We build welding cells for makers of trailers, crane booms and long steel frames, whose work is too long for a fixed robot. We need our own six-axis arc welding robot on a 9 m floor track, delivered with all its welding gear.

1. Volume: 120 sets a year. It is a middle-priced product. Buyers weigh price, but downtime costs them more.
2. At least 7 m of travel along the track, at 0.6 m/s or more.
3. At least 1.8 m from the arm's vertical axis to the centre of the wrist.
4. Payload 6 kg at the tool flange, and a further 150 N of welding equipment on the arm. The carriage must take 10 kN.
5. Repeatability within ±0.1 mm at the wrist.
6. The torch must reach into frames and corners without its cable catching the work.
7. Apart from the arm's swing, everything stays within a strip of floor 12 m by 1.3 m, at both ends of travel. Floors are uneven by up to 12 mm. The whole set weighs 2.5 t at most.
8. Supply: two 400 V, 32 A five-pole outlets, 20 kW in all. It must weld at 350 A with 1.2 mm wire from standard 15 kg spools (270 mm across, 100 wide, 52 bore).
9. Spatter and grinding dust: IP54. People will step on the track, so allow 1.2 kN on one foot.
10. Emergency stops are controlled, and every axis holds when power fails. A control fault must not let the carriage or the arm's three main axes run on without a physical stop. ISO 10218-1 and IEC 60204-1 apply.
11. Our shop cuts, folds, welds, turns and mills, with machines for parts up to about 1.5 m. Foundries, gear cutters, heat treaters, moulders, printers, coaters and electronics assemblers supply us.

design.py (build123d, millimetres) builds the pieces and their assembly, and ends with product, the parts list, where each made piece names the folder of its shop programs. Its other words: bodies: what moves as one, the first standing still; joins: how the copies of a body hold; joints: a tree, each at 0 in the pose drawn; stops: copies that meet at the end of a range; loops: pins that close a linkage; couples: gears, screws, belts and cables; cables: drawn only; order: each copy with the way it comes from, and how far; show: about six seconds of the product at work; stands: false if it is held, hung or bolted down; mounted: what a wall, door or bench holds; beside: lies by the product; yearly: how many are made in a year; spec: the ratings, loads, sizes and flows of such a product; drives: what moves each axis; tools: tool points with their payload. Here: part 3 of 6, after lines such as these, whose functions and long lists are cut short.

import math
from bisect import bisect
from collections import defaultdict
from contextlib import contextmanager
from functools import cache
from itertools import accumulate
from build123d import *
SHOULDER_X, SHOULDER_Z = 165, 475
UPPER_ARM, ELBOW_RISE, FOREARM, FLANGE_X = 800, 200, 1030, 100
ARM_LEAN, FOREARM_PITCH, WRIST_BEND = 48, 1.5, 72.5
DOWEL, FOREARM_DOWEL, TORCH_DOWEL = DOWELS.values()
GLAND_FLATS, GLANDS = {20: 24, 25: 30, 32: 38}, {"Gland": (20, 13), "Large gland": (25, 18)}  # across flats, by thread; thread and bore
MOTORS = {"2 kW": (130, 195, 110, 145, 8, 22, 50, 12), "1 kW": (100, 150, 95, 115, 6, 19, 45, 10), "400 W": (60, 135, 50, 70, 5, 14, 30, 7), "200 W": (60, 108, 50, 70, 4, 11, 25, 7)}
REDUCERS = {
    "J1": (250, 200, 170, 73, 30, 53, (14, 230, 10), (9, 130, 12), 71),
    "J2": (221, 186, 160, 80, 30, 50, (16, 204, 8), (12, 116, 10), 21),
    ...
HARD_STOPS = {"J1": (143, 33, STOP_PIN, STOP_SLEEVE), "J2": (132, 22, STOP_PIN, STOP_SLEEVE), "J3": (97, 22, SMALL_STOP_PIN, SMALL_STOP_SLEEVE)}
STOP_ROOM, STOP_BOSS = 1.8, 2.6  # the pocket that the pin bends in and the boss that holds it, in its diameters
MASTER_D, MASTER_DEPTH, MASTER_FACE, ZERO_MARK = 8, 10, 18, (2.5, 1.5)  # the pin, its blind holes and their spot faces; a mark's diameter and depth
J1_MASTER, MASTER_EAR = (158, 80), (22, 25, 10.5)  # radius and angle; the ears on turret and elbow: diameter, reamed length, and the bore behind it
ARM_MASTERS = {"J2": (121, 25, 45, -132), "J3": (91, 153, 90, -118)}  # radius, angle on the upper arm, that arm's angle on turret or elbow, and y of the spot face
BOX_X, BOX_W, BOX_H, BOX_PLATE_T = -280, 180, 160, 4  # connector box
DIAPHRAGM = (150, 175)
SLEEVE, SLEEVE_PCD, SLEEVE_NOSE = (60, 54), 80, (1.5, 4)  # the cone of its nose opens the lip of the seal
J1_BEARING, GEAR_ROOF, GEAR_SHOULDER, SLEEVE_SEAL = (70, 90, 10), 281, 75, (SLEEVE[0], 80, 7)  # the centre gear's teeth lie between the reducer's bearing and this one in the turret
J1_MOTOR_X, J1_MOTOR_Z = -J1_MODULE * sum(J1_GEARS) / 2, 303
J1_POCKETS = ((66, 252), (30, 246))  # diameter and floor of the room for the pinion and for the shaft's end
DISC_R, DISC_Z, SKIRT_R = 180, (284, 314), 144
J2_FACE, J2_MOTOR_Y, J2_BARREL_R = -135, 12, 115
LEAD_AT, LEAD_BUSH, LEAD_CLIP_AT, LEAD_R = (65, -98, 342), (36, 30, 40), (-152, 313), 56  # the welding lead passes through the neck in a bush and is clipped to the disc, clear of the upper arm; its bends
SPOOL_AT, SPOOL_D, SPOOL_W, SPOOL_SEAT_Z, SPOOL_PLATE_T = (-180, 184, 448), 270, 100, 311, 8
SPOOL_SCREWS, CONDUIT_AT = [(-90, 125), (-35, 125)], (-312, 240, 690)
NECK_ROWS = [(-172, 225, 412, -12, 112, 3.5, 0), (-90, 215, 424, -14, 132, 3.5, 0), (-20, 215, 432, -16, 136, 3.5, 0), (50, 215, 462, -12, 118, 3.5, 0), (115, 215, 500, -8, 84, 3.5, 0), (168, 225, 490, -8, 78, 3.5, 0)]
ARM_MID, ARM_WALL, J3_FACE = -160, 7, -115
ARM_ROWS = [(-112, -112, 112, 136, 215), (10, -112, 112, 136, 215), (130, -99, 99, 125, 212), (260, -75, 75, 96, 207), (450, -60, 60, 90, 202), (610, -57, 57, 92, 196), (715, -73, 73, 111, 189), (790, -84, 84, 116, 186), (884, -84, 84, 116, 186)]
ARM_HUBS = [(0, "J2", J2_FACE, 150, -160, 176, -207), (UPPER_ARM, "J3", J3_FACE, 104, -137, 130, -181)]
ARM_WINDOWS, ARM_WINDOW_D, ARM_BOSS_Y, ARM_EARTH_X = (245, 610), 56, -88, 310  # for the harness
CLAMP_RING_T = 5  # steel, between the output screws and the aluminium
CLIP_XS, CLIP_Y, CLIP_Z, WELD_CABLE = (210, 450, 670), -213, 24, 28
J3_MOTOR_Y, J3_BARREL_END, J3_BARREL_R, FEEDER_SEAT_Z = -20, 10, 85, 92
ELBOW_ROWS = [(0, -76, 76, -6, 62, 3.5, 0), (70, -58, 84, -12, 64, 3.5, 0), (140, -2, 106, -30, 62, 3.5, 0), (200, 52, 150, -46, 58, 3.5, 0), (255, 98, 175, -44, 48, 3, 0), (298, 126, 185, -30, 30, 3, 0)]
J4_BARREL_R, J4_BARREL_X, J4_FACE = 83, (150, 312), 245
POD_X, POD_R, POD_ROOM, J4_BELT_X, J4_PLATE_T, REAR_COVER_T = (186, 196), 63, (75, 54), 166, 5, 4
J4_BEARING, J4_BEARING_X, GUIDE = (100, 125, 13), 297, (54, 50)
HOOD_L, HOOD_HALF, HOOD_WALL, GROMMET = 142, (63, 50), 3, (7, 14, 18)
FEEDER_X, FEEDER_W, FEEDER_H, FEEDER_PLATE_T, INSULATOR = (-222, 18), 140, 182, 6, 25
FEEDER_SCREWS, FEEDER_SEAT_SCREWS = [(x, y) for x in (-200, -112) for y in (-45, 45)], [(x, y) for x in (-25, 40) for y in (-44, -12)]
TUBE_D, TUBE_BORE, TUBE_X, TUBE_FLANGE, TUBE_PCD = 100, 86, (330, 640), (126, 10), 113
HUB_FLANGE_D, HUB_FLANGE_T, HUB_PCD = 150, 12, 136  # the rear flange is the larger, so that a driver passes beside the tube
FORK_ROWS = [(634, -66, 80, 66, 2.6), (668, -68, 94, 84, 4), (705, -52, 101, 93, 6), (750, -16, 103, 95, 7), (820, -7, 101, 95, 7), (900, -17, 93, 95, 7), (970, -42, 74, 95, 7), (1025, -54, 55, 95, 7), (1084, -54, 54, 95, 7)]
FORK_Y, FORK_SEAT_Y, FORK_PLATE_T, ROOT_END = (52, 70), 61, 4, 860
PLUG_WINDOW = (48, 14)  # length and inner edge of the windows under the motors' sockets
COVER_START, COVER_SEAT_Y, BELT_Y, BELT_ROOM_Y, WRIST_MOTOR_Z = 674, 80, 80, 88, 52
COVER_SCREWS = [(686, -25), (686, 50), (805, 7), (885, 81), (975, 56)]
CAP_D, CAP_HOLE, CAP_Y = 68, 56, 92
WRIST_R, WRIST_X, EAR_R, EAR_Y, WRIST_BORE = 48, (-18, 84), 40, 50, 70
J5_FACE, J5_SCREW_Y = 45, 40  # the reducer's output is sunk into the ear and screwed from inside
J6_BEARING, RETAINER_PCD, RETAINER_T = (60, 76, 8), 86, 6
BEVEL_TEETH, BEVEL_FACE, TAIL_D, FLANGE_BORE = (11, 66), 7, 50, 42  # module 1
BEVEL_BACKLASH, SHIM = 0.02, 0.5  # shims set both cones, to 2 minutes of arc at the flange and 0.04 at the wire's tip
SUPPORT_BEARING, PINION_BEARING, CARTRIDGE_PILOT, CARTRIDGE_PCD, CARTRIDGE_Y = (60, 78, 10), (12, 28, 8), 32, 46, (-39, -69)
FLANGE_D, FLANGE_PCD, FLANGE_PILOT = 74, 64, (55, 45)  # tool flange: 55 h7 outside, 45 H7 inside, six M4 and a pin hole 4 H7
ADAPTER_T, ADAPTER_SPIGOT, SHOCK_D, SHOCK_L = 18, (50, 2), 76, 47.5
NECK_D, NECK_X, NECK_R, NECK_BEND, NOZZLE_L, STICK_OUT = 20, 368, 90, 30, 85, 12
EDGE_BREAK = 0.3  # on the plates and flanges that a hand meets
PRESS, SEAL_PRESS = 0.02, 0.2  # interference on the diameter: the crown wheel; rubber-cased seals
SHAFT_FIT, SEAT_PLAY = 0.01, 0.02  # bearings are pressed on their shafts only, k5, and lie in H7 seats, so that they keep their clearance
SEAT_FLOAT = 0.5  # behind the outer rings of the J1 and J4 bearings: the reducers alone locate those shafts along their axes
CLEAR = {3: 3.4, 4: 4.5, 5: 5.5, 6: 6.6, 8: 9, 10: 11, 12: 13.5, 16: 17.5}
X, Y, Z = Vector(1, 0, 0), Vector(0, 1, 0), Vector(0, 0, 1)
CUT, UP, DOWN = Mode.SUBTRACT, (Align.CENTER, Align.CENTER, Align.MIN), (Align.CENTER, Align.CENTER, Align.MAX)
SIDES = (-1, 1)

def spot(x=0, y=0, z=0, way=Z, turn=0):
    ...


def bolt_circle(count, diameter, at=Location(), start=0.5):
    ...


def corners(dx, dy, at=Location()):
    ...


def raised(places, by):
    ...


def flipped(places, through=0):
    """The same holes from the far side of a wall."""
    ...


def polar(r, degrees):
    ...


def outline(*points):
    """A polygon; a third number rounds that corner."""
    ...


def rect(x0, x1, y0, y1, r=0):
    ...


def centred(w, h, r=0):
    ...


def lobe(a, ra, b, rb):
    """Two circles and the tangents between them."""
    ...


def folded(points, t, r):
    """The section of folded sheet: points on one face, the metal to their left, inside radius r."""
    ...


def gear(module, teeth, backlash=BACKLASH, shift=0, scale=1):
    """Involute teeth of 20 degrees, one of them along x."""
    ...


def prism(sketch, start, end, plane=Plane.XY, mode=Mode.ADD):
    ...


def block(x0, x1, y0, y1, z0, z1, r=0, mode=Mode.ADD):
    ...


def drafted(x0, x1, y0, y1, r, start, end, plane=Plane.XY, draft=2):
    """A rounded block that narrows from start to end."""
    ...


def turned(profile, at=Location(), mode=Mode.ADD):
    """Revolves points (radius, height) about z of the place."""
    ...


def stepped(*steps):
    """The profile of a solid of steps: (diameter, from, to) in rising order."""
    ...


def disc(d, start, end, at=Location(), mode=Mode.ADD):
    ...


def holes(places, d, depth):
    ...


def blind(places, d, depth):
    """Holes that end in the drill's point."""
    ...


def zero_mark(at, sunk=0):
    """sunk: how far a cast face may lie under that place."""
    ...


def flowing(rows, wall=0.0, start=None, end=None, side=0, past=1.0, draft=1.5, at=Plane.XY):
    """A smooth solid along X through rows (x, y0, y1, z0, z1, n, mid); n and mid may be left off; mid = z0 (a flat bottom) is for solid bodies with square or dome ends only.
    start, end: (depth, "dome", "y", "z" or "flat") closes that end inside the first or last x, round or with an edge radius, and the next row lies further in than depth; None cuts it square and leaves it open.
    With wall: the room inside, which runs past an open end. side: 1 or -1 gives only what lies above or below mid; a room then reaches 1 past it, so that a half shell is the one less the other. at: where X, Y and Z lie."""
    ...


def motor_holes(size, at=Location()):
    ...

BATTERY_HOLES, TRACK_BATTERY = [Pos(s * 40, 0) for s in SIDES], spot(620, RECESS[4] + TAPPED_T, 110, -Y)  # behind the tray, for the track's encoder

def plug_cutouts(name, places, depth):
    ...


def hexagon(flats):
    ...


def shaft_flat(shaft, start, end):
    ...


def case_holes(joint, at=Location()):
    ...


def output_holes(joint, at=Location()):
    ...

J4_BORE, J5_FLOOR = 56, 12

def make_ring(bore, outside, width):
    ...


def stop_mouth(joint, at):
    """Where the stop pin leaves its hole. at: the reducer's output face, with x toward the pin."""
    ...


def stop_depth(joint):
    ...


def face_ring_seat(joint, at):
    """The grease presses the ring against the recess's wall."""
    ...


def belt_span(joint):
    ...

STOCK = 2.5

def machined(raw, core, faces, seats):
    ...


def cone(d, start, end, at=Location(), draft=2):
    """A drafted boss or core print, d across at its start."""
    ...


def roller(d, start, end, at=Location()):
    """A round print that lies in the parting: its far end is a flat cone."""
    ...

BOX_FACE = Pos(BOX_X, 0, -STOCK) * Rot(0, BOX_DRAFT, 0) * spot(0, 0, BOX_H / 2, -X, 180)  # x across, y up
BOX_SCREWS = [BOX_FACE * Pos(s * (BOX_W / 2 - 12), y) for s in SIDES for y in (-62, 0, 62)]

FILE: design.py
def make_cable_sleeve():
    (outside, bore), (taper, nose), length = SLEEVE, SLEEVE_NOSE, J1_MOTOR_Z - DIAPHRAGM[0]
    with BuildPart() as sleeve:
        turned([(bore / 2 + 2, -6), (47, -6), (47, 0), (outside / 2 - 0.02, 0), (outside / 2 - 0.02, length - nose), (outside / 2 - taper, length), (bore / 2, length), (bore / 2, -4)])
        holes(bolt_circle(4, SLEEVE_PCD), CLEAR[5], 6)
    return sleeve.part


BASE_PLUGS = [Pos(x, 12, BOX_PLATE_T) * Rot(0, 0, 90) for x in (-44, 8)]
*BASE_GLANDS, BASE_SOCKET = [Pos(50, y, BOX_PLATE_T) * Rot(0, 0, 30) for y in (46, 12, -19)]  # welding lead, gas, and the feeder's control
BASE_DRAIN, FEEDER_SOCKET = Pos(56, -44, BOX_PLATE_T), (20, 22, 6)  # J1's old grease; the socket's thread, its plug and the cable
BASE_BATTERY = Pos(0, -54)
BATTERY_SCREWS = [BASE_BATTERY * p for p in raised(BATTERY_HOLES, BOX_PLATE_T)]


def make_connector_plate():
    with BuildPart() as plate:
        prism(centred(BOX_W - 10, BOX_H - 8, 5), 0, BOX_PLATE_T)
        holes(raised([BOX_FACE.inverse() * p for p in BOX_SCREWS], BOX_PLATE_T), CLEAR[5], BOX_PLATE_T)
        plug_cutouts("Arm connector", BASE_PLUGS, BOX_PLATE_T)
        for at, name in zip(BASE_GLANDS, ("Large gland", "Gland")):
            holes([at], GLANDS[name][0] + 0.5, BOX_PLATE_T)
        holes([BASE_SOCKET], FEEDER_SOCKET[0] + 0.5, BOX_PLATE_T)
        holes([BASE_DRAIN], 10, BOX_PLATE_T)  # M10
        holes(BATTERY_SCREWS, CLEAR[4], BOX_PLATE_T)
    return plate.part


def make_drain_coupling():
    """A bulkhead fitting with its screw cap on."""
    with BuildPart() as coupling:
        turned(stepped((8, -22, -6), (10, -6, 0), (12, 0, 14)))
        prism(hexagon(14), 0, 5)
        disc(6, -22, -10, mode=CUT)
    return coupling.part


def make_battery_pack():
    """Two 3.6 V cells in a holder; it hangs behind the plate."""
    with BuildPart() as pack:
        block(-48, 48, -8, 8, -9, 0, 2)
        block(-30, 30, -8, 20, -68, -8, 2)
        for s in SIDES:
            disc(26, -62, -12, Pos(s * 14, 12))
        holes(BATTERY_HOLES, 4, 9)
    return pack.part


# ---- Turret
J2_AXIS = spot(SHOULDER_X, 0, SHOULDER_Z, Y)
J2_AT, J2_MOTOR = J2_AXIS * Pos(0, 0, J2_FACE), J2_AXIS * Pos(0, 0, J2_MOTOR_Y)
J2_SEAT = flipped([J2_AT * Pos(0, 0, REDUCERS["J2"][5])])[0]
J1_SEAT, J1_MOTOR = spot(z=DIAPHRAGM[1] + REDUCERS["J1"][5], way=-Z), Pos(J1_MOTOR_X, 0, J1_MOTOR_Z)
MOTOR_WALL, J1_BEARING_SEAT = 22, spot(z=GEAR_ROOF, way=-Z)
J1_BEARING_ROOF, SLEEVE_SEAL_ROOF = GEAR_ROOF + J1_BEARING[2] + SEAT_FLOAT, GEAR_ROOF + J1_BEARING[2] + 1 + SLEEVE_SEAL[2]
NECK_POCKET = [(20, 322), (138, 322, 10), (138, 358, 8), (96, 376, 40), (58, 412, 10), (20, 412)]  # hollows the neck under the shoulder, open to the motor's well and the far side
TIE_HOLES = [Pos(*polar(DISC_R - 18, a), DISC_Z[1] + 6) for a in (60, 150, 305)]  # for cable ties, and to hold the casting on the mill
TURRET_PLUGS = [J2_MOTOR * Pos(0, s * 78) for s in SIDES] + [Pos(-12, s * 58, J1_MOTOR_Z) for s in SIDES]  # grease in and air out; the old grease leaves on the reducers' output side
TURRET_MASTER = spot(*polar(*J1_MASTER), DISC_Z[0] + 2, -Z)
LEAD_MOUTH, LEAD_CLIP = spot(*LEAD_AT, -Y), Pos(LEAD_AT[0] - CLIP_Z, *LEAD_CLIP_AT) * Rot(0, 0, 90)
HARNESS_CLIP, TURRET_EARTHS = J2_MOTOR * Rot(0, 0, 25) * Pos(0, -96), [J2_MOTOR * Rot(0, 0, a) * Pos(92, 0) for a in (200, 250)]  # from the base, and on to the upper arm


def barrel(r, seat_y, motor_y, at):
    """A joint's barrel about y, parted at y = 0."""
    turned([(0, seat_y - STOCK), (r - 3, seat_y - STOCK), (r, 0), (r - 0.5, motor_y + STOCK, 5), (0, motor_y + STOCK)], at)


def master_ear(joint, at):
    """The end of the mastering ear that looks at the upper arm. at: the reducer's output face."""
    radius, on_arm, arm, _ = ARM_MASTERS[joint]
    return flipped([at * Pos(*polar(radius, on_arm - arm), REDUCERS[joint][5])])[0]


def ear_rib(ear):
    """It runs along the barrel to the parting."""
    x, y, z = ear.position
    cone(MASTER_EAR[0] + 4, 0, STOCK - y, spot(x, 0, z, -Y), 1.5)
    cone(MASTER_EAR[0] + 4, 0, 8, spot(x, 0, z, Y), 5)


def ear_holes(ear):
    _, reamed, bore = MASTER_EAR
    holes([ear], MASTER_D, reamed)  # reamed in one set-up with the reducer's seat
    holes(raised([ear], -reamed), bore, 80)


J2_EAR = master_ear("J2", J2_AT)


def reducer_room(joint, seat_y, motor_y, at):
    d = REDUCERS[joint][1] - 2 * STOCK - 1
    turned([(0, seat_y - 40), (d / 2 - 1.5, seat_y - 40), (d / 2, seat_y), (d / 2, motor_y - MOTOR_WALL, 8), (19, motor_y - MOTOR_WALL), (19, motor_y + STOCK), (18, motor_y + 32), (0, motor_y + 32)], at)


def motor_seats(size, at):
    return [(at, MOTORS[size][2], 6), (at * Pos(0, 0, -6), 52, 13), (at * Pos(0, 0, -19), 44, 4)]


@cache
def turret_raw():
    low = J1_SEAT.position.Z - STOCK
    with BuildPart() as turret:
        (under, over), edge = DISC_Z, DISC_R + 1
        turned([(0, under - 6), (DISC_R, under - 6, 5), (DISC_R, over + 6, 8), (0, over + 6)])
        prism(outline((-edge, under), (0, under - 4.5), (edge, under), (edge, over), (0, over + 5), (-edge, over)), -edge, edge, Plane.YZ, Mode.INTERSECT)  # draft
        disc(2 * SKIRT_R, low - 3, under + 5)
        prism(outline((-edge, low + 1.8), (0, low - 2.3), (edge, low + 1.8), (edge, low - 5), (-edge, low - 5)), -edge, edge, Plane.YZ, CUT)
        barrel(J2_BARREL_R, J2_SEAT.position.Y, J2_MOTOR_Y, J2_AXIS)
        ear_rib(J2_EAR)
        neck = flowing(NECK_ROWS, start=(70, "dome"), end=(40, "dome"), at=Plane.XZ)
        add(neck.split(Plane.XY.offset(DISC_Z[0] + 14), Keep.TOP))
    return turret.part


@cache
def turret_core():
    low = J1_SEAT.position.Z
    with BuildPart() as core:
        turned([(0, low - 52), (97, low - 45), (97, low + 28, 3), (124, low + 34, 5), (124, GEAR_ROOF - 0.5, 5), (53, GEAR_ROOF - 0.5), (50, GEAR_ROOF - STOCK), (29, GEAR_ROOF - STOCK), (29, J1_MOTOR_Z + 10), (0, J1_MOTOR_Z + 10)])
        disc(J1_POCKETS[0][0] - 6, J1_POCKETS[0][1] + 3, J1_MOTOR_Z + 10, Pos(J1_MOTOR_X, 0))
        for reach in (88, -90):  # the motor's well
            drafted(-215, 44, J1_MOTOR_Z + 1.5, 500, 8, 0, reach, Plane.XZ, 1.2)
        prism(outline(*NECK_POCKET), -30, 60, Plane.XZ)
        reducer_room("J2", J2_SEAT.position.Y, J2_MOTOR_Y, J2_AXIS)
    return core.part


def turret_cuts():
    faces = [(J1_SEAT, 2 * SKIRT_R + 6, 10), (J1_BEARING_SEAT, 108, 4), (Pos(0, 0, J1_MOTOR_Z), rect(-195, 8, -69, 69, 11), 5), (Pos(0, 0, SPOOL_SEAT_Z), rect(-125, 0, 104, 200, 11), 12),
             (J2_SEAT, 2 * J2_BARREL_R, 32), (J2_MOTOR, 2 * J2_BARREL_R + 4, 8), (J2_EAR, MASTER_EAR[0] + 8, 4), (TURRET_MASTER, MASTER_FACE, 5),
             (LEAD_MOUTH, LEAD_BUSH[0] + 10, 30), (LEAD_CLIP, rect(-40, 14, -46, 14, 11), 6)]
    seats = [(J1_SEAT, REDUCERS["J1"][1], 22), (J1_BEARING_SEAT, J1_BEARING[1] + SEAT_PLAY, J1_BEARING_ROOF - GEAR_ROOF), (spot(z=J1_BEARING_ROOF, way=-Z), SLEEVE_SEAL[1], SLEEVE_SEAL_ROOF - J1_BEARING_ROOF),
             (spot(z=SLEEVE_SEAL_ROOF, way=-Z), SLEEVE[0] + 4, 9), (LEAD_MOUTH, LEAD_BUSH[0], LEAD_BUSH[2]), (J1_MOTOR, MOTORS["2 kW"][2], 6), (J2_SEAT, REDUCERS["J2"][1], 32), *motor_seats("2 kW", J2_MOTOR)]
    (wide, floor), (narrow, end) = J1_POCKETS
    return faces, seats + [(J1_MOTOR * Pos(0, 0, -6), wide, J1_MOTOR_Z - 6 - floor), (Pos(J1_MOTOR_X, 0, floor), narrow, floor - end)]


def make_turret():
    with BuildPart() as turret:
        machined(turret_raw(), turret_core(), *turret_cuts())
        holes(case_holes("J1", J1_SEAT), 10, 16)  # M10
        holes(case_holes("J2", J2_SEAT), 8, 18)  # M8
        holes(motor_holes("2 kW", J1_MOTOR) + motor_holes("2 kW", J2_MOTOR), 8, 16)  # M8
        holes([Pos(*p, SPOOL_SEAT_Z) for p in SPOOL_SCREWS], 8, 16)  # M8
        holes(TIE_HOLES, CLEAR[6], 45)
        holes(TURRET_PLUGS, 8, MOTOR_WALL + 2)  # M8
        holes([HARNESS_CLIP, LEAD_CLIP], 6, 12)  # M6
        holes(TURRET_EARTHS, 4, 8)  # M4
        holes([TURRET_MASTER], MASTER_D, 40)  # reamed in one set-up with the reducer's seat
        ear_holes(J2_EAR)
    return turret.part


SPOOL = spot(*SPOOL_AT, Y)


def make_spool_bracket():
    y, t, (top_x, top_y, top_z) = SPOOL_AT[1], SPOOL_PLATE_T, CONDUIT_AT
    with BuildPart() as bracket:
        prism(folded([(110, SPOOL_SEAT_Z), (y, SPOOL_SEAT_Z), (y, top_z - t), (top_y + 22, top_z - t)], t, 12), -400, 0, Plane.YZ)
        prism(outline((-110, 300), (-15, 300), (-15, 365, 20), (-140, 470, 60), (top_x + 40, 650, 20), (top_x + 40, 700), (top_x - 40, 700), (top_x - 40, 650, 20), (-215, 425, 60), (-110, 345, 20)), -300, 0, Plane.XZ, Mode.INTERSECT)
        holes([Pos(*p, SPOOL_SEAT_Z + t) for p in SPOOL_SCREWS], CLEAR[8], t)
        holes([SPOOL], CLEAR[16], t)
        holes([Pos(CONDUIT_AT)], 20.5, t)
    return bracket.part

def make_spool_spindle():
    with BuildPart() as spindle:
        turned(stepped((16, -26, 0), (40, 0, 4), (20, 4, 90), (28, 90, 96)))
    return spindle.part


def make_spool_drum():
    with BuildPart() as drum:
        turned(stepped((90, 4, 8), (51.8, 8, SPOOL_W + 8), (40, SPOOL_W + 8, SPOOL_W + 24)))
        turned(stepped((20.1, 4, 89.95), (30, 89.95, SPOOL_W + 24)), mode=CUT)
    return drum.part


def make_spool_nut():
    with BuildPart() as nut:
        disc(76, 0, 5)
        prism(hexagon(52), 5, 16)
        disc(40, 0, 16, mode=CUT)
    return nut.part


def make_spool():
    r = SPOOL_D / 2
    with BuildPart() as spool:
        turned([(26, 0), (r, 0), (r, 4), (80, 4), (80, SPOOL_W - 4), (r, SPOOL_W - 4), (r, SPOOL_W), (26, SPOOL_W)])
        with PolarLocations(54, 6):
            Cylinder(18, SPOOL_W, align=UP, mode=CUT)
    return spool.part


def make_wire():
    return make_ring(160, SPOOL_D - 16, SPOOL_W - 8)


# ---- Upper arm
def hub_spot(x, y, way):
    return spot(x, y, 0, Y * way)


CLIP_SPOTS = [spot(x, CLIP_Y, CLIP_Z, -Y) for x in CLIP_XS]
WINDOW_SPOTS, ARM_EARTH = [hub_spot(x, ARM_BOSS_Y, 1) for x in ARM_WINDOWS], hub_spot(ARM_EARTH_X, ARM_BOSS_Y, 1) * Rot(0, 0, 90)
HUB_STOPS = {joint: stop_mouth(joint, hub_spot(x, face, 1) * Rot(0, 0, 180 * bool(x))) for x, joint, face, *_ in ARM_HUBS}
HUB_MASTERS = [hub_spot(x, ARM_MASTERS[joint][3], 1) * Pos(polar(*ARM_MASTERS[joint][:2])) for x, joint, *_ in ARM_HUBS]


def cap_screws(hub):
    x, _, _, pocket, _, cap, seat_y = hub
    return bolt_circle(4, (pocket + cap) / 2, hub_spot(x, seat_y, -1))


def arm_skin(wall=0):
    rows = [(*row, 4.5, -ARM_MID) for row in ARM_ROWS]
    return flowing(rows, wall, start=(rows[0][2], "z"), end=(rows[-1][2], "z"), at=Plane.XZ)


@cache
def upper_arm_raw():
    with BuildPart() as arm:
        add(arm_skin())
        for x, joint, face, *_ in ARM_HUBS:
            cone(REDUCERS[joint][2] + 20, ARM_MID + 4, face + 4 + STOCK, hub_spot(x, 0, 1), 3)
        for clip in CLIP_SPOTS:
            cone(36, -26, 0, clip, 12)
        for window in WINDOW_SPOTS:
            cone(ARM_WINDOW_D + 20, -30, 0, window, 3)
        cone(30, -14, 0, ARM_EARTH, 12)
    return arm.part


@cache
def upper_arm_core():
    with BuildPart() as core:
        add(arm_skin(ARM_WALL))
        block(40, UPPER_ARM - 40, -250, -50, -120, 120, mode=Mode.INTERSECT)
        for x, joint, *_ in ARM_HUBS:
            disc(REDUCERS[joint][2] + 24, -250, -50, hub_spot(x, 0, 1), CUT)
        for joint, mouth in HUB_STOPS.items():  # each stop pin's boss joins the hub and both walls
            boss = STOP_BOSS * HARD_STOPS[joint][2][0] / 2
            prism(rect(-3 * boss, boss, -boss, boss, boss - 1), -120, 60, Plane(mouth), CUT)
        for at in HUB_MASTERS:
            disc(MASTER_FACE + 6, -2 * MASTER_DEPTH, 10, at, CUT)
        for x in ARM_WINDOWS:
            cone(ARM_WINDOW_D - 3, -125, -55, hub_spot(x, 0, 1))
        for x, _, _, pocket, floor, _, seat_y in ARM_HUBS:
            cone(pocket, STOCK - floor, 45 - seat_y, hub_spot(x, 0, -1), 1)
    return core.part


def upper_arm_cuts():
    faces = [(mouth, STOP_ROOM * HARD_STOPS[joint][2][0], 20) for joint, mouth in HUB_STOPS.items()] + [(at, MASTER_FACE, 8) for at in HUB_MASTERS]
    seats = [(window, ARM_WINDOW_D, 26) for window in WINDOW_SPOTS]
    for x, joint, face, pocket, floor, cap, seat_y in ARM_HUBS:
        faces += [(hub_spot(x, face + 4, 1), REDUCERS[joint][1] + 6, 6), (hub_spot(x, seat_y, -1), cap + 2, 10)]
        seats += [(hub_spot(x, face + 4, 1), REDUCERS[joint][2], 4), face_ring_seat(joint, hub_spot(x, face, 1)), (hub_spot(x, seat_y, -1), pocket + 2, floor - seat_y)]
    return faces, seats


def make_upper_arm():
    with BuildPart() as arm:
        machined(upper_arm_raw(), upper_arm_core(), *upper_arm_cuts())
        for hub in ARM_HUBS:
            x, joint, face, _, floor, _, _ = hub
            holes(output_holes(joint, hub_spot(x, face, 1)), CLEAR[REDUCERS[joint][7][2]], face - floor)
            holes(cap_screws(hub), 4, 9)  # M4
            holes([hub_spot(x, floor, -1)], 8, face - floor)  # M8: the old grease leaves here, under the cap
        for joint, mouth in HUB_STOPS.items():
            blind([mouth], HARD_STOPS[joint][2][0], stop_depth(joint) + 1)  # reamed
        blind(HUB_MASTERS, MASTER_D, MASTER_DEPTH)  # reamed
        holes([ARM_EARTH], 4, 6)  # M4
        holes(CLIP_SPOTS, 6, 35)  # M6
        holes(raised(CLIP_SPOTS, -50), CLEAR[5], 80)  # in line with them, to hold the casting on the router
    return arm.part


def make_edge_bush(hole, bore, length):
    """It keeps cables off the casting, and is drawn as it sits."""
    with BuildPart() as bush:
        turned(stepped((hole + SEAL_PRESS, -length, 0), (hole + 8, 0, 2)))
        disc(bore, -length, 2, mode=CUT)
    return bush.part


def make_clamp_ring(joint):
    _, circle, m = REDUCERS[joint][7]
    with BuildPart() as ring:
        disc(circle + 2 * m + 4, 0, CLAMP_RING_T)
        disc(circle - 2 * m - 4, 0, CLAMP_RING_T, mode=CUT)
        holes(output_holes(joint, Pos(0, 0, CLAMP_RING_T)), CLEAR[m], CLAMP_RING_T)
    return ring.part


def make_j2_clamp_ring():
    return make_clamp_ring("J2")


def make_j3_clamp_ring():
    return make_clamp_ring("J3")


def hub_cap_profile(hub):
    pocket, cap = hub[3] / 2, hub[5] / 2
    return [(0, 0), (pocket - 3, 0), (pocket - 3, -3), (pocket + 0.9, -3), (pocket + 0.9, 0), (cap, 0), (cap, 3), (cap - 1, 4), (pocket, 4), (pocket - 22, 9), (0, 9)]


def hub_cap(hub):
    with BuildPart() as cap:
        turned(hub_cap_profile(hub))
        holes(bolt_circle(4, (hub[3] + hub[5]) / 2, Pos(0, 0, 4)), CLEAR[4], 4)
    return cap.part


def make_shoulder_cap():
    return hub_cap(ARM_HUBS[0])


def make_elbow_cap():
    return hub_cap(ARM_HUBS[1])


def make_cable_clip():
    """A P-clip; the cable runs along x."""
    r = WELD_CABLE / 2 + 0.5
    with BuildPart() as clip:
        block(-8, 8, -CLIP_Z, 8, 0, 2)
        disc(2 * r + 4, -8, 8, spot(0, -CLIP_Z, r + 2, X))
        disc(2 * r, -8, 8, spot(0, -CLIP_Z, r + 2, X), CUT)
        holes([Pos(0, 0, 2)], CLEAR[6], 2)
    return clip.part


# ---- Elbow: the origin lies on J3
J3_AXIS, J4_AXIS = spot(way=Y), spot(z=ELBOW_RISE, way=X)
J3_AT, J3_MOTOR = J3_AXIS * Pos(0, 0, J3_FACE), J3_AXIS * Pos(0, 0, J3_MOTOR_Y)
J3_SEAT = flipped([J3_AT * Pos(0, 0, REDUCERS["J3"][5])])[0]
ELBOW_PLUGS, J3_EAR = [J3_MOTOR * Pos(0, s * 58) for s in SIDES], master_ear("J3", J3_AT)
POD_Y = -belt_span("J4")
FROM_BEHIND = lambda x, y=0: Location(Plane((x, y, ELBOW_RISE), x_dir=Y, z_dir=-X))  # x along the belt
J4_AT, J4_SEAT, REAR_FACE = FROM_BEHIND(J4_FACE), FROM_BEHIND(J4_FACE - REDUCERS["J4"][4]), FROM_BEHIND(J4_BARREL_X[0])
REAR_SCREWS = [Pos(polar(J4_BARREL_R - 4, a)) for a in (0, 70, -70)] + [Pos(POD_Y, 0) * Pos(polar(POD_R - 4.5, a)) for a in (105, 180, 255)]
J4_PLATE_SCREWS = corners(22, 80)
HOOD_SCREWS = [Pos(POD_Y - 44, s * 20) for s in SIDES] + [Pos(-96, s * 53) for s in SIDES]


def pod_outline(big=J4_BARREL_R, small=POD_R):
    return lobe((0, 0), big, (POD_Y, 0), small)


@cache
def elbow_raw():
    rear, front = J4_BARREL_X
    with BuildPart() as elbow:
        prism(pod_outline(J4_BARREL_R - 0.4), -POD_X[1] - 10, 12 - rear, Plane(FROM_BEHIND(0)))
        prism(outline((rear - 8.5, 0), (rear - STOCK, -200), (POD_X[1] + 2, -200), (POD_X[1] + 8, 0), (POD_X[1], 90), (rear - 5, 90)), 0, 300, mode=Mode.INTERSECT)
        turned([(0, rear - 8), (J4_BARREL_R, rear - 4), (J4_BARREL_R, front + 2, 4), (0, front + 5)], J4_AXIS)
        barrel(J3_BARREL_R, J3_SEAT.position.Y, J3_BARREL_END, J3_AXIS)
        ear_rib(J3_EAR)
        add(flowing(ELBOW_ROWS, at=Plane.XZ))
        for reach in (62, -6):  # feeder pad
            drafted(-42, 57, 55, FEEDER_SEAT_Z + STOCK + 2, 5, 0, reach, Plane.XZ)
    return elbow.part


def elbow_room():
    """The neck is hollow, and open to the belt's room."""
    with BuildPart() as room:
        add(flowing(ELBOW_ROWS, 8, at=Plane.XZ))
        block(66, 235, -100, 100, -100, 200, mode=Mode.INTERSECT)
        disc(2 * J3_BARREL_R - 4, -100, 100, J3_AXIS, CUT)
        disc(2 * J4_BARREL_R - 4, 0, 300, J4_AXIS, CUT)
        disc(20, 85, 140, Pos(173, -12))
    return room.part


@cache
def elbow_core():
    rear, front = J4_BARREL_X
    with BuildPart() as core:
        prism(pod_outline(POD_ROOM[0] - STOCK, POD_ROOM[1] - STOCK), STOCK - POD_X[0], 40 - rear, Plane(FROM_BEHIND(0)))
        prism(outline((rear - 35, 0), (rear - 28, -200), (POD_X[0], -200), (POD_X[0], 90), (rear - 31, 90)), 0, 300, mode=Mode.INTERSECT)
        turned([(0, rear), (70, rear), (70, 197), (56, 197), (56, 244), (74, 250, 5), (74, 284, 5), (56, 290), (56, front + 40), (0, front + 44)], J4_AXIS)
        add(elbow_room())
        reducer_room("J3", J3_SEAT.position.Y, J3_MOTOR_Y, J3_AXIS)
        turned([(0, J3_MOTOR_Y + STOCK), (74, J3_MOTOR_Y + STOCK), (75, 0), (73.5, J3_BARREL_END + 35), (0, J3_BARREL_END + 35)], J3_AXIS)  # the motor's well
    return core.part


def elbow_cuts():
    front = spot(J4_BARREL_X[1], 0, ELBOW_RISE, X)
    faces = [(J3_SEAT, 2 * J3_BARREL_R, 5), (J3_EAR, MASTER_EAR[0] + 8, 4), (J3_MOTOR, 146, 4), (Pos(0, 0, FEEDER_SEAT_Z), rect(-60, 72, -80, 22, 11), 6),
             (REAR_FACE, pod_outline(J4_BARREL_R + 3, POD_R + 3), 10), (FROM_BEHIND(POD_X[0]), pod_outline(*POD_ROOM), POD_X[0] - J4_BARREL_X[0]), (FROM_BEHIND(POD_X[1] + 9, POD_Y), centred(68, 64, 7), 22),
             (J4_SEAT, REDUCERS["J4"][0] + 2, J4_SEAT.position.X - POD_X[0]), (front, 2 * J4_BARREL_R + 6, 6), (spot(POD_X[1], 0, ELBOW_RISE, X), rect(-200, -85, -80, 80, 11), 8)]
    seats = [(J3_SEAT, REDUCERS["J3"][1], 24), *motor_seats("1 kW", J3_MOTOR), (J4_SEAT, REDUCERS["J4"][1], 46),
             (front, J4_BEARING[1] + SEAT_PLAY, J4_BARREL_X[1] - J4_BEARING_X + SEAT_FLOAT)]
    return faces, seats


def make_elbow():
    with BuildPart() as elbow:
        machined(elbow_raw(), elbow_core(), *elbow_cuts())
        holes(case_holes("J3", J3_SEAT), 6, 14)  # M6
        holes(motor_holes("1 kW", J3_MOTOR), 6, 12)  # M6
        holes(ELBOW_PLUGS, 8, MOTOR_WALL + 8)  # M8
        holes([Pos(*p, FEEDER_SEAT_Z) for p in FEEDER_SEAT_SCREWS], 8, 16)  # M8
        holes(case_holes("J4", J4_SEAT), 5, 12)  # M5
        holes([REAR_FACE * p for p in REAR_SCREWS], 4, 10)  # M4
        holes([FROM_BEHIND(POD_X[0], POD_Y) * p for p in J4_PLATE_SCREWS], 5, POD_X[1] - POD_X[0])  # M5
        holes([FROM_BEHIND(POD_X[0]) * p for p in HOOD_SCREWS], CLEAR[3], POD_X[1] - POD_X[0])
        ear_holes(J3_EAR)
        zero_mark(Pos(J4_BARREL_X[1] - 8, 0, ELBOW_RISE + J4_BARREL_R))
    return elbow.part


def slots(places, m, travel, depth):
    with BuildSketch() as sketch:
        with Locations(*places):
            SlotCenterToCenter(travel, CLEAR[m])
    prism(sketch.sketch, 0, depth, mode=CUT)


def motor_plate(size, shape, thickness, screws, m):
    """The motor hangs under it; the slots tension the belt."""
    with BuildPart() as plate:
        prism(shape, 0, thickness)
        holes([Pos(0, 0, thickness)], MOTORS[size][2] + 0.2, thickness)
        holes(motor_holes(size, Pos(0, 0, thickness)), MOTORS[size][4], thickness)  # tapped
        slots(screws, m, 4, thickness)
    return plate.part


def make_j4_motor_plate():
    return motor_plate("400 W", centred(70, 96, 20), J4_PLATE_T, J4_PLATE_SCREWS, 5)


GUIDE_HOLES = bolt_circle(3, 66)


def make_rear_cover():
    with BuildPart() as cover:
        prism(pod_outline(J4_BARREL_R + 2, POD_R + 2), 0, REAR_COVER_T)
        holes([Pos(0, 0, REAR_COVER_T)], GUIDE[0] + 0.4, REAR_COVER_T)
        holes(raised(REAR_SCREWS, REAR_COVER_T), CLEAR[4], REAR_COVER_T)
        holes(raised(GUIDE_HOLES, REAR_COVER_T), 4, REAR_COVER_T)  # M4
    return cover.part


def make_cable_guide():
    """Keeps the cables off the reducer's fast input."""
    outside, bore = GUIDE[0] / 2, GUIDE[1] / 2
    with BuildPart() as guide:
        turned([(bore + 2, 4), (38, 4), (38, 0), (outside, 0), (outside, -104), (bore, -104), (bore, 2)])
        holes(raised(GUIDE_HOLES, 4), CLEAR[4], 4)
    return guide.part


HOOD_Y = (-86, POD_Y - 58)
HOOD_SLOPE = math.degrees(math.atan2(HOOD_HALF[0] - HOOD_HALF[1], HOOD_Y[0] - HOOD_Y[1]))
HOOD_GROMMET = Pos(HOOD_Y[0], -HOOD_HALF[0]) * Rot(0, 0, -HOOD_SLOPE) * spot(-40, 0, GROMMET[2] / 2, -Y)  # underneath


def hood_outline(inset=0):
    inner, outer, (wide, narrow) = HOOD_Y[0] - inset, HOOD_Y[1] + inset, (half - inset for half in HOOD_HALF)
    return outline((inner, -wide, 6 - inset), (inner, wide, 6 - inset), (outer, narrow, 42 - inset), (outer, -narrow, 42 - inset))


def make_motor_hood():
    """Its mouth lies on z = 0."""
    with BuildPart() as hood:
        prism(hood_outline(), 0, HOOD_L)
        prism(hood_outline(HOOD_WALL), 0, HOOD_L - HOOD_WALL, mode=CUT)
        for p in HOOD_SCREWS:
            disc(19, 0, HOOD_L - 1, p)
        prism(hood_outline(), 0, HOOD_L, mode=Mode.INTERSECT)
        holes(flipped(HOOD_SCREWS), 2.4, 14)
        prism(lobe((0, 0), GROMMET[1] / 2, (0, -20), GROMMET[1] / 2), -2 * HOOD_WALL, 1, Plane(HOOD_GROMMET), CUT)  # open to the mouth, so that the cable stays plugged in
    return hood.part


def make_grommet():
    bore, neck, rim = GROMMET
    with BuildPart() as grommet:
        turned(stepped((rim, -HOOD_WALL - 2, -HOOD_WALL), (neck, -HOOD_WALL, 0), (rim, 0, 2)))
        disc(bore, -HOOD_WALL - 2, 2, mode=CUT)
    return grommet.part


def make_feeder_plate():
    half, t = FEEDER_W / 2, FEEDER_PLATE_T
    with BuildPart() as plate:
        prism(folded([(-half, 0), (half, 0), (half, -40)], t, 8), FEEDER_X[0] - 20, 60, Plane.YZ)
        prism(outline((FEEDER_X[0] - 20, -14), (-150, -14), (-95, -40), (FEEDER_X[0] - 20, -40)), -2 * half, 0, Plane.XZ, CUT)
        holes([Pos(*p, t) for p in FEEDER_SCREWS + FEEDER_SEAT_SCREWS], CLEAR[8], t)
    return plate.part


FEEDER_Z = FEEDER_SEAT_Z + FEEDER_PLATE_T + INSULATOR


def make_insulator():
    with BuildPart() as insulator:
        prism(hexagon(28), 0, INSULATOR)
        disc(8, INSULATOR, INSULATOR + 12)
        holes(flipped([Location()]), 8, 13)
    return insulator.part


def make_feeder():
    (rear, front), half, wire = FEEDER_X, FEEDER_W / 2, ELBOW_RISE - FEEDER_Z
    with BuildPart() as feeder:
        prism(rect(rear, front, 0, FEEDER_H, 8), -half, half, Plane.XZ)
        prism(rect(rear + 95, front - 8, 14, 128, 6), half, half + 3, Plane.XZ)  # door over the feed rolls
        turned([(0, 0), (37, 0), (37, 118, 5), (0, 118)], spot(rear + 62, 8 - half, wire + 12, -X))  # motor
        disc(44, 0, 24, spot(front, 0, wire, X))  # torch socket
        disc(20, 0, 26, spot(rear, 30, wire, -X))  # wire inlet
        disc(28, 0, 18, spot(front, -45, 28, X))  # welding cable
        holes([spot(*p, 0, -Z) for p in FEEDER_SCREWS], 8, 16)
    return feeder.part


# ---- Forearm: the origin lies on J4, above J3
J4_HUB_END = TUBE_X[0] - J4_FACE
HUB_FLANGE_Z = J4_HUB_END - HUB_FLANGE_T
TUBE_HOLES, HUB_HOLES = bolt_circle(8, TUBE_PCD), bolt_circle(8, HUB_PCD, start=0)
FORK_PIN, HUB_PIN = Pos(TUBE_PCD / 2, 0), Pos(polar(HUB_PCD / 2, 22.5))


def j4_hub_profile():
    seat_end = J4_BEARING_X + J4_BEARING[2] - J4_FACE
    r, bore = (J4_BEARING[0] + SHAFT_FIT) / 2, TUBE_BORE / 2 + 0.5
    return [(J4_BORE / 2, -2), (29.98, -2), (29.98, 0), (r - 1, 0), (r - 1, seat_end - 15), (r, seat_end - 13), (r, seat_end), (r + 3, seat_end), (r + 3, HUB_FLANGE_Z), (HUB_FLANGE_D / 2, HUB_FLANGE_Z), (HUB_FLANGE_D / 2, J4_HUB_END),
            (TUBE_D / 2 + 0.5, J4_HUB_END), (TUBE_D / 2, J4_HUB_END - 0.5), (TUBE_D / 2, J4_HUB_END - 3.5), (bore, J4_HUB_END - 3.5), (bore, 10), (J4_BORE / 2, 10)]


def make_j4_hub():
    with BuildPart() as hub:
        turned(j4_hub_profile())
        holes(output_holes("J4", Pos(0, 0, 10)), CLEAR[6], 10)
        holes(raised(HUB_HOLES, J4_HUB_END), 5, HUB_FLANGE_T)  # M5
        holes(raised([HUB_PIN], J4_HUB_END), FOREARM_DOWEL[0], HUB_FLANGE_T)  # dowel
        zero_mark(spot(0, HUB_FLANGE_D / 2, HUB_FLANGE_Z + HUB_FLANGE_T / 2, Y))
    return hub.part


TUBE_L = TUBE_X[1] - TUBE_X[0]


def forearm_tube_profile(waist=TUBE_D):
    r, (flange, t), c = TUBE_D / 2, TUBE_FLANGE, EDGE_BREAK
    end = lambda d: [(TUBE_BORE / 2, -3), (r - 0.5, -3), (r - 0.06, -2.5), (r - 0.06, 0), (d / 2 - c, 0), (d / 2, c), (d / 2, t - c), *[(d / 2 - c, t), (waist / 2, t)] * (waist < d)]
    return end(HUB_FLANGE_D) + [(u, TUBE_L - h) for u, h in end(flange)[::-1]]


def make_forearm_tube():
    t = TUBE_FLANGE[1]
    with BuildPart() as tube:
        turned(forearm_tube_profile())
        holes(raised(HUB_HOLES, t) + raised(TUBE_HOLES, TUBE_L), CLEAR[5], t)
        holes(raised(TUBE_HOLES, t), 9, t)  # the fork's screws and their driver go in through these
        holes([HUB_PIN * Pos(0, 0, t), FORK_PIN * Pos(0, 0, TUBE_L)], FOREARM_DOWEL[0] + 0.1, t)  # dowels
    return tube.part


WRIST_JOINT = {1: "J5", -1: "J6"}  # the belt on each side
FORK_REAR = spot(TUBE_X[1], 0, 0, -X)
WRIST_PLATE_SCREWS = [Pos(-41, 20), Pos(-41, -20), Pos(41, 0)]


def wrist_motor_x(side):
    return FOREARM - math.sqrt(belt_span(WRIST_JOINT[side]) ** 2 - WRIST_MOTOR_Z ** 2)


def on_side(side, x, y, z=0):
    return spot(x, side * y, z, Y * side)


def side_sketch(side, sketch):
    """A sketch in x and z, for a place on that side."""
    return sketch if side < 0 else Rot(180, 0, 0) * sketch


@cache
def fork_skin():
    return flowing([(x, z0, z1, -y, y, n, 0) for x, z0, z1, y, n in FORK_ROWS], end=(54, "z"), at=Plane.XZ)


@cache
def fork_raw():
    with BuildPart() as fork:
        add(fork_skin())
        side, rear = FORK_Y[1] + STOCK, TUBE_X[1] - STOCK
        prism(outline((rear - 1.8, 0), (rear, -side), (1100, -side), (1100, side), (rear, side)), -100, 120, mode=Mode.INTERSECT)
    return fork.part


@cache
def fork_core():
    gap = FORK_Y[0]
    with BuildPart() as core:
        extrude(Plane.XZ * outline((716, -100), (1120, -100), (1120, 130), (ROOT_END, 130), (ROOT_END, 12, 12), (716, 12, 14)), amount=gap, both=True, taper=1.2)
        prism(outline((660, -44, 12), (730, -30), (730, 19), (ROOT_END - 7, 19, 6), (ROOT_END - 7, 89, 6), (690, 89, 25), (660, 50, 12)), 1 - gap, gap - 1, Plane.XZ)  # the motors' room
        roller(80, -30, 40, FORK_REAR)
        for side in SIDES:
            x = wrist_motor_x(side)
            drafted(x - 35, x + 35, WRIST_MOTOR_Z - 32.5, WRIST_MOTOR_Z + 32.5, 5, -side * 45, -side * 100, Plane.XZ, 1)
            block(x - PLUG_WINDOW[0] / 2, x + PLUG_WINDOW[0] / 2, *sorted((-side * PLUG_WINDOW[1], -side * (gap - 1))), 5, 25, 6)
    return core.part


def fork_cuts():
    faces = [(FORK_REAR, centred(160, 180), 6)]
    for side in SIDES:
        faces += [(on_side(side, 0, FORK_Y[1]), side_sketch(side, rect(625, 1100, -85, 120)), 6), (on_side(side, wrist_motor_x(side), FORK_SEAT_Y, WRIST_MOTOR_Z), centred(104, 68, 7), 10)]
    case, bearing = J5_FACE + REDUCERS["J5"][4], SUPPORT_BEARING[2] + 3
    seats = [(FORK_REAR, TUBE_D, 3.5), (on_side(1, FOREARM, FORK_Y[1]), REDUCERS["J5"][0] + 2, FORK_Y[1] - case), (on_side(1, FOREARM, case), REDUCERS["J5"][1], 13),
             (on_side(-1, FOREARM, FORK_Y[1]), SUPPORT_BEARING[1] + SEAT_PLAY, bearing), (on_side(-1, FOREARM, FORK_Y[1] - bearing), SUPPORT_BEARING[1] - 5, 6)]
    return faces, seats


def make_fork():
    with BuildPart() as fork:
        machined(fork_raw(), fork_core(), *fork_cuts())
        holes([FORK_REAR * p for p in TUBE_HOLES], 5, 12)  # M5
        holes(case_holes("J5", on_side(1, FOREARM, J5_FACE + REDUCERS["J5"][4])), 3, 6)  # M3
        blind([FORK_REAR * FORK_PIN], FOREARM_DOWEL[0], 9)  # dowel
        zero_mark(Pos(FOREARM, -FORK_Y[0] - 5, FORK_ROWS[-1][2] + 1), 2)
        for side in SIDES:
            holes([on_side(side, x, FORK_Y[1], z) for x, z in COVER_SCREWS], 4, 12)  # M4
            holes([on_side(side, wrist_motor_x(side), FORK_SEAT_Y, WRIST_MOTOR_Z) * p for p in WRIST_PLATE_SCREWS], 4, 11)  # M4
    return fork.part


def make_wrist_motor_plate():
    return motor_plate("200 W", centred(98, 64, 8), FORK_PLATE_T, WRIST_PLATE_SCREWS, 4)


@cache
def belt_cover_raw(side):
    low = FORK_Y[1] - STOCK
    with BuildPart() as cover:
        add(fork_skin())
        prism(outline((COVER_START, side * low), (1100, side * low), (1100, side * 100), (COVER_START + 5, side * 100)), -100, 120, mode=Mode.INTERSECT)
    return cover.part


@cache
def belt_cover_core(side):
    low, room = FORK_Y[1] - STOCK, lambda less=0: lobe((wrist_motor_x(side), WRIST_MOTOR_Z), 20 - less, (FOREARM, 0), (38 if side < 0 else 24) - less)
    with BuildPart() as core:
        prism(room(), -side * low, -side * BELT_ROOM_Y, Plane.XZ)
        loft([Plane.XZ.offset(-side * low) * room(), Plane.XZ.offset(-side * (low - 25)) * room(1)], ruled=True)
    return core.part


def belt_cover_cuts(side):
    faces = [(spot(0, side * FORK_Y[1], 0, Y * -side), side_sketch(-side, rect(660, 1100, -85, 120)), 6)]
    if side > 0:
        return faces, [(spot(FOREARM, FORK_Y[1], 0, -Y), REDUCERS["J5"][0] + 2, 6)]
    return faces + [(on_side(side, FOREARM, CAP_Y), CAP_D + 1, 4)], [(on_side(side, FOREARM, CAP_Y), CAP_HOLE, CAP_Y - BELT_ROOM_Y + 1)]


def belt_cover(side):
    with BuildPart() as cover:
        machined(belt_cover_raw(side), belt_cover_core(side), *belt_cover_cuts(side))
        screws = [on_side(side, x, 100, z) for x, z in COVER_SCREWS]
        holes(screws, 8.5, 100 - COVER_SEAT_Y)
        holes(screws, CLEAR[4], 100 - FORK_Y[1])
    return cover.part


def make_near_belt_cover():
    return belt_cover(-1)


def make_far_belt_cover():
    return belt_cover(1)


def make_wrist_cap():
    with BuildPart() as cap:
        turned([(0, -4), (CAP_HOLE / 2 - 0.5, -4), (CAP_HOLE / 2 - 0.05, -3.3), (CAP_HOLE / 2 - 0.05, 0), (CAP_D / 2, 0), (CAP_D / 2, 3), (CAP_D / 2 - 3, 5), (0, 5)])
    return cap.part


# ---- Wrist: the origin is where J5 and J6 cross, and J6 lies along x
TOOL = spot(way=X)  # z along J6
WRIST_FRONT, WRIST_REAR = spot(WRIST_X[1], 0, 0, X), spot(WRIST_X[0], 0, 0, -X)
RETAINER_HOLES, CARTRIDGE_HOLES, FLANGE_HOLES = bolt_circle(6, RETAINER_PCD), bolt_circle(4, CARTRIDGE_PCD), bolt_circle(6, FLANGE_PCD)
J5_OUTPUT = on_side(1, 0, J5_FACE) * Rot(0, 0, 45)
J5_SCREWS = flipped(output_holes("J5", J5_OUTPUT), J5_FACE - J5_SCREW_Y)


@cache
def wrist_raw():
    with BuildPart() as wrist:
        turned([(0, WRIST_X[0] - 5), (WRIST_R, WRIST_X[0] - 2, 12), (WRIST_R, WRIST_X[1] + 5), (0, WRIST_X[1] + 5)], TOOL)
        disc(2 * EAR_R, -EAR_Y - 5, EAR_Y + 5, spot(way=Y))
        loft([Plane.XY.offset(z) * rect(-50, WRIST_X[1] + stock, -EAR_Y - stock, EAR_Y + stock) for z, stock in ((-50, 2), (0, 3.3), (50, 2))], ruled=True, mode=Mode.INTERSECT)
    return wrist.part


@cache
def wrist_core():
    with BuildPart() as core:
        turned([(0, WRIST_X[0] - 8), (23, WRIST_X[0] - 8), (23, WRIST_X[0] + 8), (WRIST_BORE / 2, WRIST_X[0] + 8, 3), (WRIST_BORE / 2, WRIST_X[1] + 30), (0, WRIST_X[1] + 33)], TOOL)
        for reach in (56, -56):  # the torch cable swings between the ears
            drafted(-70, WRIST_X[0] - 1.5, -32, 32, 3, 0, reach, draft=1)
    return core.part


def wrist_cuts():
    faces = [(WRIST_FRONT, 2 * WRIST_R + 4, 5), (WRIST_REAR, 63, 4), *[(on_side(s, 0, EAR_Y), 2 * EAR_R + 4, 6) for s in SIDES]]
    pilot = -CARTRIDGE_Y[0] - SHIM
    seats = [(WRIST_FRONT, J6_BEARING[1] + SEAT_PLAY, J6_BEARING[2] + 2 * SHIM), (WRIST_REAR, 58, 4), (WRIST_REAR * Pos(0, 0, -4), TAIL_D + 2, 5), (on_side(1, 0, EAR_Y), REDUCERS["J5"][2], EAR_Y - J5_FACE),
             (on_side(-1, 0, EAR_Y), CARTRIDGE_PILOT, EAR_Y - pilot), (on_side(-1, 0, pilot), 18, 7)]
    return faces, seats


def make_wrist_housing():
    with BuildPart() as wrist:
        machined(wrist_raw(), wrist_core(), *wrist_cuts())
        holes([WRIST_FRONT * p for p in RETAINER_HOLES], 3, 8)  # M3
        holes(output_holes("J5", J5_OUTPUT), CLEAR[4], J5_FACE - J5_SCREW_Y)
        holes(raised(J5_SCREWS, J5_SCREW_Y), 7.8, J5_SCREW_Y)
        holes(raised(J5_SCREWS, J5_SCREW_Y + EAR_Y), 8.2, EAR_Y)  # for the driver; the cartridge shuts them
        holes([on_side(-1, 0, EAR_Y) * p for p in CARTRIDGE_HOLES], 4, 13)  # M4
        zero_mark(Pos(0, 5 - EAR_Y, EAR_R))
    return wrist.part


def make_pinion_cartridge():
    """The wrist's near trunnion; z runs outward from the wrist's middle."""
    (a, b), width, r = (-y for y in CARTRIDGE_Y), PINION_BEARING[2], (SUPPORT_BEARING[0] + SHAFT_FIT) / 2
    seat_r, pilot = (PINION_BEARING[1] + SEAT_PLAY) / 2, (CARTRIDGE_PILOT - SEAT_PLAY) / 2
    with BuildPart() as cartridge:
        turned([(seat_r, a), (pilot - 0.5, a), (pilot, a + 0.5), (pilot, EAR_Y), (r - 0.5, EAR_Y), (r, EAR_Y + 0.5), (r, b - 2), (r + 1.5, b - 2), (r + 1.5, b), (seat_r, b), (seat_r, b - width), (seat_r - 1.5, b - width), (seat_r - 1.5, a + width), (seat_r, a + width)])
        holes(raised(CARTRIDGE_HOLES, b), CLEAR[4], b - EAR_Y)
    return cartridge.part


BEVEL_SHIFT, BEVEL_R = 0.4, [teeth / 2 for teeth in BEVEL_TEETH]
J6_SLOPE = math.degrees(math.asin(WRIST_MOTOR_Z / belt_span("J6")))


def make_bevel_pinion():
    """The cone's apex is the origin."""
    heel, toe, shoulder = BEVEL_R[1], BEVEL_R[1] - BEVEL_FACE, -CARTRIDGE_Y[0] - SHIM
    with BuildPart() as pinion:
        loft([Pos(0, 0, h) * Rot(0, 0, J6_SLOPE - WRIST_BEND) * gear(1, BEVEL_TEETH[0], BEVEL_BACKLASH / 2, BEVEL_SHIFT, h / heel) for h in (toe, heel)], ruled=True)
        turned(stepped((9, heel, heel + 1.5), (PINION_BEARING[0] + 4, heel + 1.5, shoulder), (PINION_BEARING[0] + SHAFT_FIT, shoulder, -CARTRIDGE_Y[1]), (PINION_BEARING[0], -CARTRIDGE_Y[1], BELT_Y + 6)))
        shaft_flat(PINION_BEARING[0], BELT_Y - 6, BELT_Y + 6)
    return pinion.part


CROWN_END, CROWN_SCREW_L, CROWN_SCREWS = 30, 6, [spot(*polar(TAIL_D / 2 + 4.5, a), 21, Vector(polar(1, a))) for a in (0, 90)]


def make_crown_wheel():
    small, big = BEVEL_R
    tip, root, toe, lean = small - 1 + BEVEL_SHIFT, small + 1.25 + BEVEL_SHIFT, (big - BEVEL_FACE) / big, math.tan(math.radians(20))
    half = lambda h: (math.pi / 2 - 0.728 * BEVEL_SHIFT - BEVEL_BACKLASH / 2) / 2 + (h - small) * lean
    tooth = outline((-half(tip), tip), (half(tip), tip), (half(root), root), (half(root), root + 0.5), (-half(root), root + 0.5), (-half(root), root))
    with BuildPart() as crown:
        turned([(TAIL_D / 2, root * toe), (big * toe, root * toe), (big + 0.3, root + 0.06), (big + 0.3, 13), (30.5, 14), (30.5, CROWN_END), (TAIL_D / 2, CROWN_END)])
        one = Solid.make_loft([(Plane.YZ.offset(big * f) * tooth.face().scale(f, about=(0, 0, 0))).outer_wire() for f in (toe + 0.002, 1)], True)
        with PolarLocations(0, BEVEL_TEETH[1], 180 / BEVEL_TEETH[1]):
            add(one)
        holes(raised(CROWN_SCREWS, 2), 4, 8)
    return crown.part


J6_BEARING_X, FLANGE_WAIST = WRIST_X[1] - SHIM - J6_BEARING[2], 54
# Ground: diameter, from, to of the tail seal's track, the crown wheel's seat, the bearing's seat and the front seal's track
FLANGE_ROUNDS = [(TAIL_D - 0.1, WRIST_X[0], 4), (TAIL_D + PRESS, 4, CROWN_END + 0.5), (J6_BEARING[0] + SHAFT_FIT, J6_BEARING_X + 1, WRIST_X[1] - SHIM), (J6_BEARING[0] + 4, WRIST_X[1] - SHIM, WRIST_X[1] + RETAINER_T + 1)]


def tool_flange_profile(stock=0):
    track, crown, bearing, front = [[(d / 2 + stock, z) for z in ends] for d, *ends in FLANGE_ROUNDS]
    if stock:  # track and seat are turned as one, and the lead-ins run on through the stock
        track, bearing[0] = [(crown[0][0], track[0][1] + 1.4 * stock)], (bearing[0][0], bearing[0][1] + 1.4 * stock)
    (pilot, recess), tail, step = FLANGE_PILOT, WRIST_X[0] - 1, J6_BEARING_X + 0.3
    return [(FLANGE_BORE / 2, tail + 6), (FLANGE_BORE / 2 + 2, tail), (TAIL_D / 2 - 1, tail), *track, *crown, (FLANGE_WAIST / 2, crown[1][1]), (FLANGE_WAIST / 2, step), (J6_BEARING[0] / 2 - 0.5, step), *bearing, *front,
            (FLANGE_D / 2, front[1][1]), (FLANGE_D / 2, FLANGE_X), (pilot / 2, FLANGE_X), (pilot / 2, FLANGE_X + 2.5), (pilot / 2 - 0.5, FLANGE_X + 3), (recess / 2, FLANGE_X + 3), (recess / 2, FLANGE_X - 2), (FLANGE_BORE / 2, FLANGE_X - 2)]


FLANGE_PIN, SHOCK_PIN = (Pos(polar(FLANGE_PCD / 2, a)) for a in (120, 240))

def make_tool_flange():
    """The tail's mouth is flared for the torch cable."""
    with BuildPart() as flange:
        turned(tool_flange_profile())
        holes(raised(FLANGE_HOLES, FLANGE_X), 4, 6)  # M4
        blind(raised([FLANGE_PIN], FLANGE_X), TORCH_DOWEL[0], TORCH_DOWEL[1] / 2)  # dowel
        zero_mark(spot(-FLANGE_D / 2, 0, FLANGE_X - 5, -X))
        blind(CROWN_SCREWS, 4.1, CROWN_SCREW_L)  # so that the grease stays in; the set screws key the wheel in these
    return flange.part


def make_bearing_sleeve():
    """Between crown wheel and bearing: it keeps the flange from pulling out."""
    return make_ring(FLANGE_WAIST + 0.2, J6_BEARING[0] + 4, J6_BEARING_X - CROWN_END)


def make_bearing_retainer():
    """It clamps the outer ring between two shims; moving leaves from one to the other sets the crown wheel."""
    with BuildPart() as retainer:
        turned([(36, 0), (WRIST_R, 0), (WRIST_R, RETAINER_T - 1), (WRIST_R - 1, RETAINER_T), (36.5, RETAINER_T), (36, RETAINER_T - 0.5)])
        holes(raised(RETAINER_HOLES, RETAINER_T), CLEAR[3], RETAINER_T)
        zero_mark(spot(-WRIST_R, 0, RETAINER_T / 2 - 0.5, -X))
    return retainer.part


SENSOR_LEAD = spot(SHOCK_D / 2, 0, ADAPTER_T - 7, X)  # the seam sensor's cable leaves the hollow wrist here
SHOCK_HOLES, ADAPTER_SEAT = bolt_circle(3, FLANGE_PCD), 7


def make_cable_bush():
    """It grips the seam sensor's cable, and is drawn as it sits."""
    return make_ring(4, 8.5 + SEAL_PRESS, 15)


def make_torch_adapter():
    """It insulates the torch from the robot: no screw or pin reaches through it."""
    r, bore, pilot, spigot, top = SHOCK_D / 2, FLANGE_BORE / 2, FLANGE_PILOT[0] / 2 + 0.02, ADAPTER_SPIGOT[0] / 2 - 0.02, ADAPTER_T + ADAPTER_SPIGOT[1]
    with BuildPart() as adapter:
        turned([(pilot + 0.5, 0), (r, 0), (r, ADAPTER_T), (spigot, ADAPTER_T), (spigot, top - 0.5), (spigot - 0.5, top), (bore, top), (bore, 3.5), (pilot, 3.5), (pilot, 0.5)])
        holes(raised(FLANGE_HOLES, ADAPTER_T), 7.8, ADAPTER_T - ADAPTER_SEAT)
        holes(raised(FLANGE_HOLES, ADAPTER_SEAT), CLEAR[4], ADAPTER_SEAT)
        holes(raised(SHOCK_HOLES, ADAPTER_T), 5, 12)  # M5
        blind([*flipped([FLANGE_PIN]), *raised([SHOCK_PIN], ADAPTER_T)], TORCH_DOWEL[0], TORCH_DOWEL[1] / 2 + 1)  # dowels
        holes([SENSOR_LEAD], 8.5, 20)
    return adapter.part


SHOCK_X, SHOCK_SEAT, SHANK_D = FLANGE_X + ADAPTER_T, 39, 32
TORCH_X, MOUNT_L = SHOCK_X + SHOCK_L, 46
SHANK_X = TORCH_X - 24  # the torch's keyed shank begins here


def make_shock_sensor():
    with BuildPart() as sensor:
        disc(SHOCK_D, 0, SHOCK_L)
        turned(stepped((ADAPTER_SPIGOT[0], 0, ADAPTER_SPIGOT[1] + 0.5), (SHANK_D, ADAPTER_SPIGOT[1] + 0.5, SHOCK_L - 16), (40, SHOCK_L - 16, SHOCK_L)), mode=CUT)
        block(0, SHANK_D / 2 + 2.2, -2.02, 2.02, SHANK_X - SHOCK_X - 1, SHOCK_L, mode=CUT)  # keyway
        holes(raised(SHOCK_HOLES, SHOCK_L), CLEAR[5], SHOCK_L)
        holes(raised(SHOCK_HOLES, SHOCK_L), 9.2, SHOCK_L - SHOCK_SEAT)
        holes(flipped([SHOCK_PIN]), TORCH_DOWEL[0], TORCH_DOWEL[1] / 2)
    return sensor.part


def make_torch_mount():
    """A union nut: it presses the neck's collar into the shock sensor."""
    with BuildPart() as mount:
        turned([(15.05, -14), (20, -14), (20, 0.5), (34, 0.5), (33, MOUNT_L - 0.1, 4), (15.05, MOUNT_L - 0.1)])
    return mount.part


NECK_END = TOOL * Pos(0, -NECK_R, NECK_X) * Rot(NECK_BEND, 0, 0) * Pos(0, NECK_R, 0)
NOZZLE_AT = TOOL.inverse() * NECK_END


def make_torch_neck():
    start, shank, r = TORCH_X + MOUNT_L, SHANK_D / 2 - 0.02, NECK_D / 2
    with BuildPart() as neck:
        turned([(0, SHANK_X), (shank, SHANK_X), (shank, TORCH_X - 16), (18, TORCH_X - 16), (18, TORCH_X - 14), (15, TORCH_X - 14), (15, start), (27, start), (25, start + 20), (14, start + 85), (r, start + 92), (r, NECK_X), (0, NECK_X)])
        revolve(neck.faces().sort_by(Axis.Z)[-1], Axis((0, -NECK_R, NECK_X), X), NECK_BEND)
        block(0, shank + 2, -2, 2, SHANK_X, TORCH_X - 16)  # key
    return neck.part
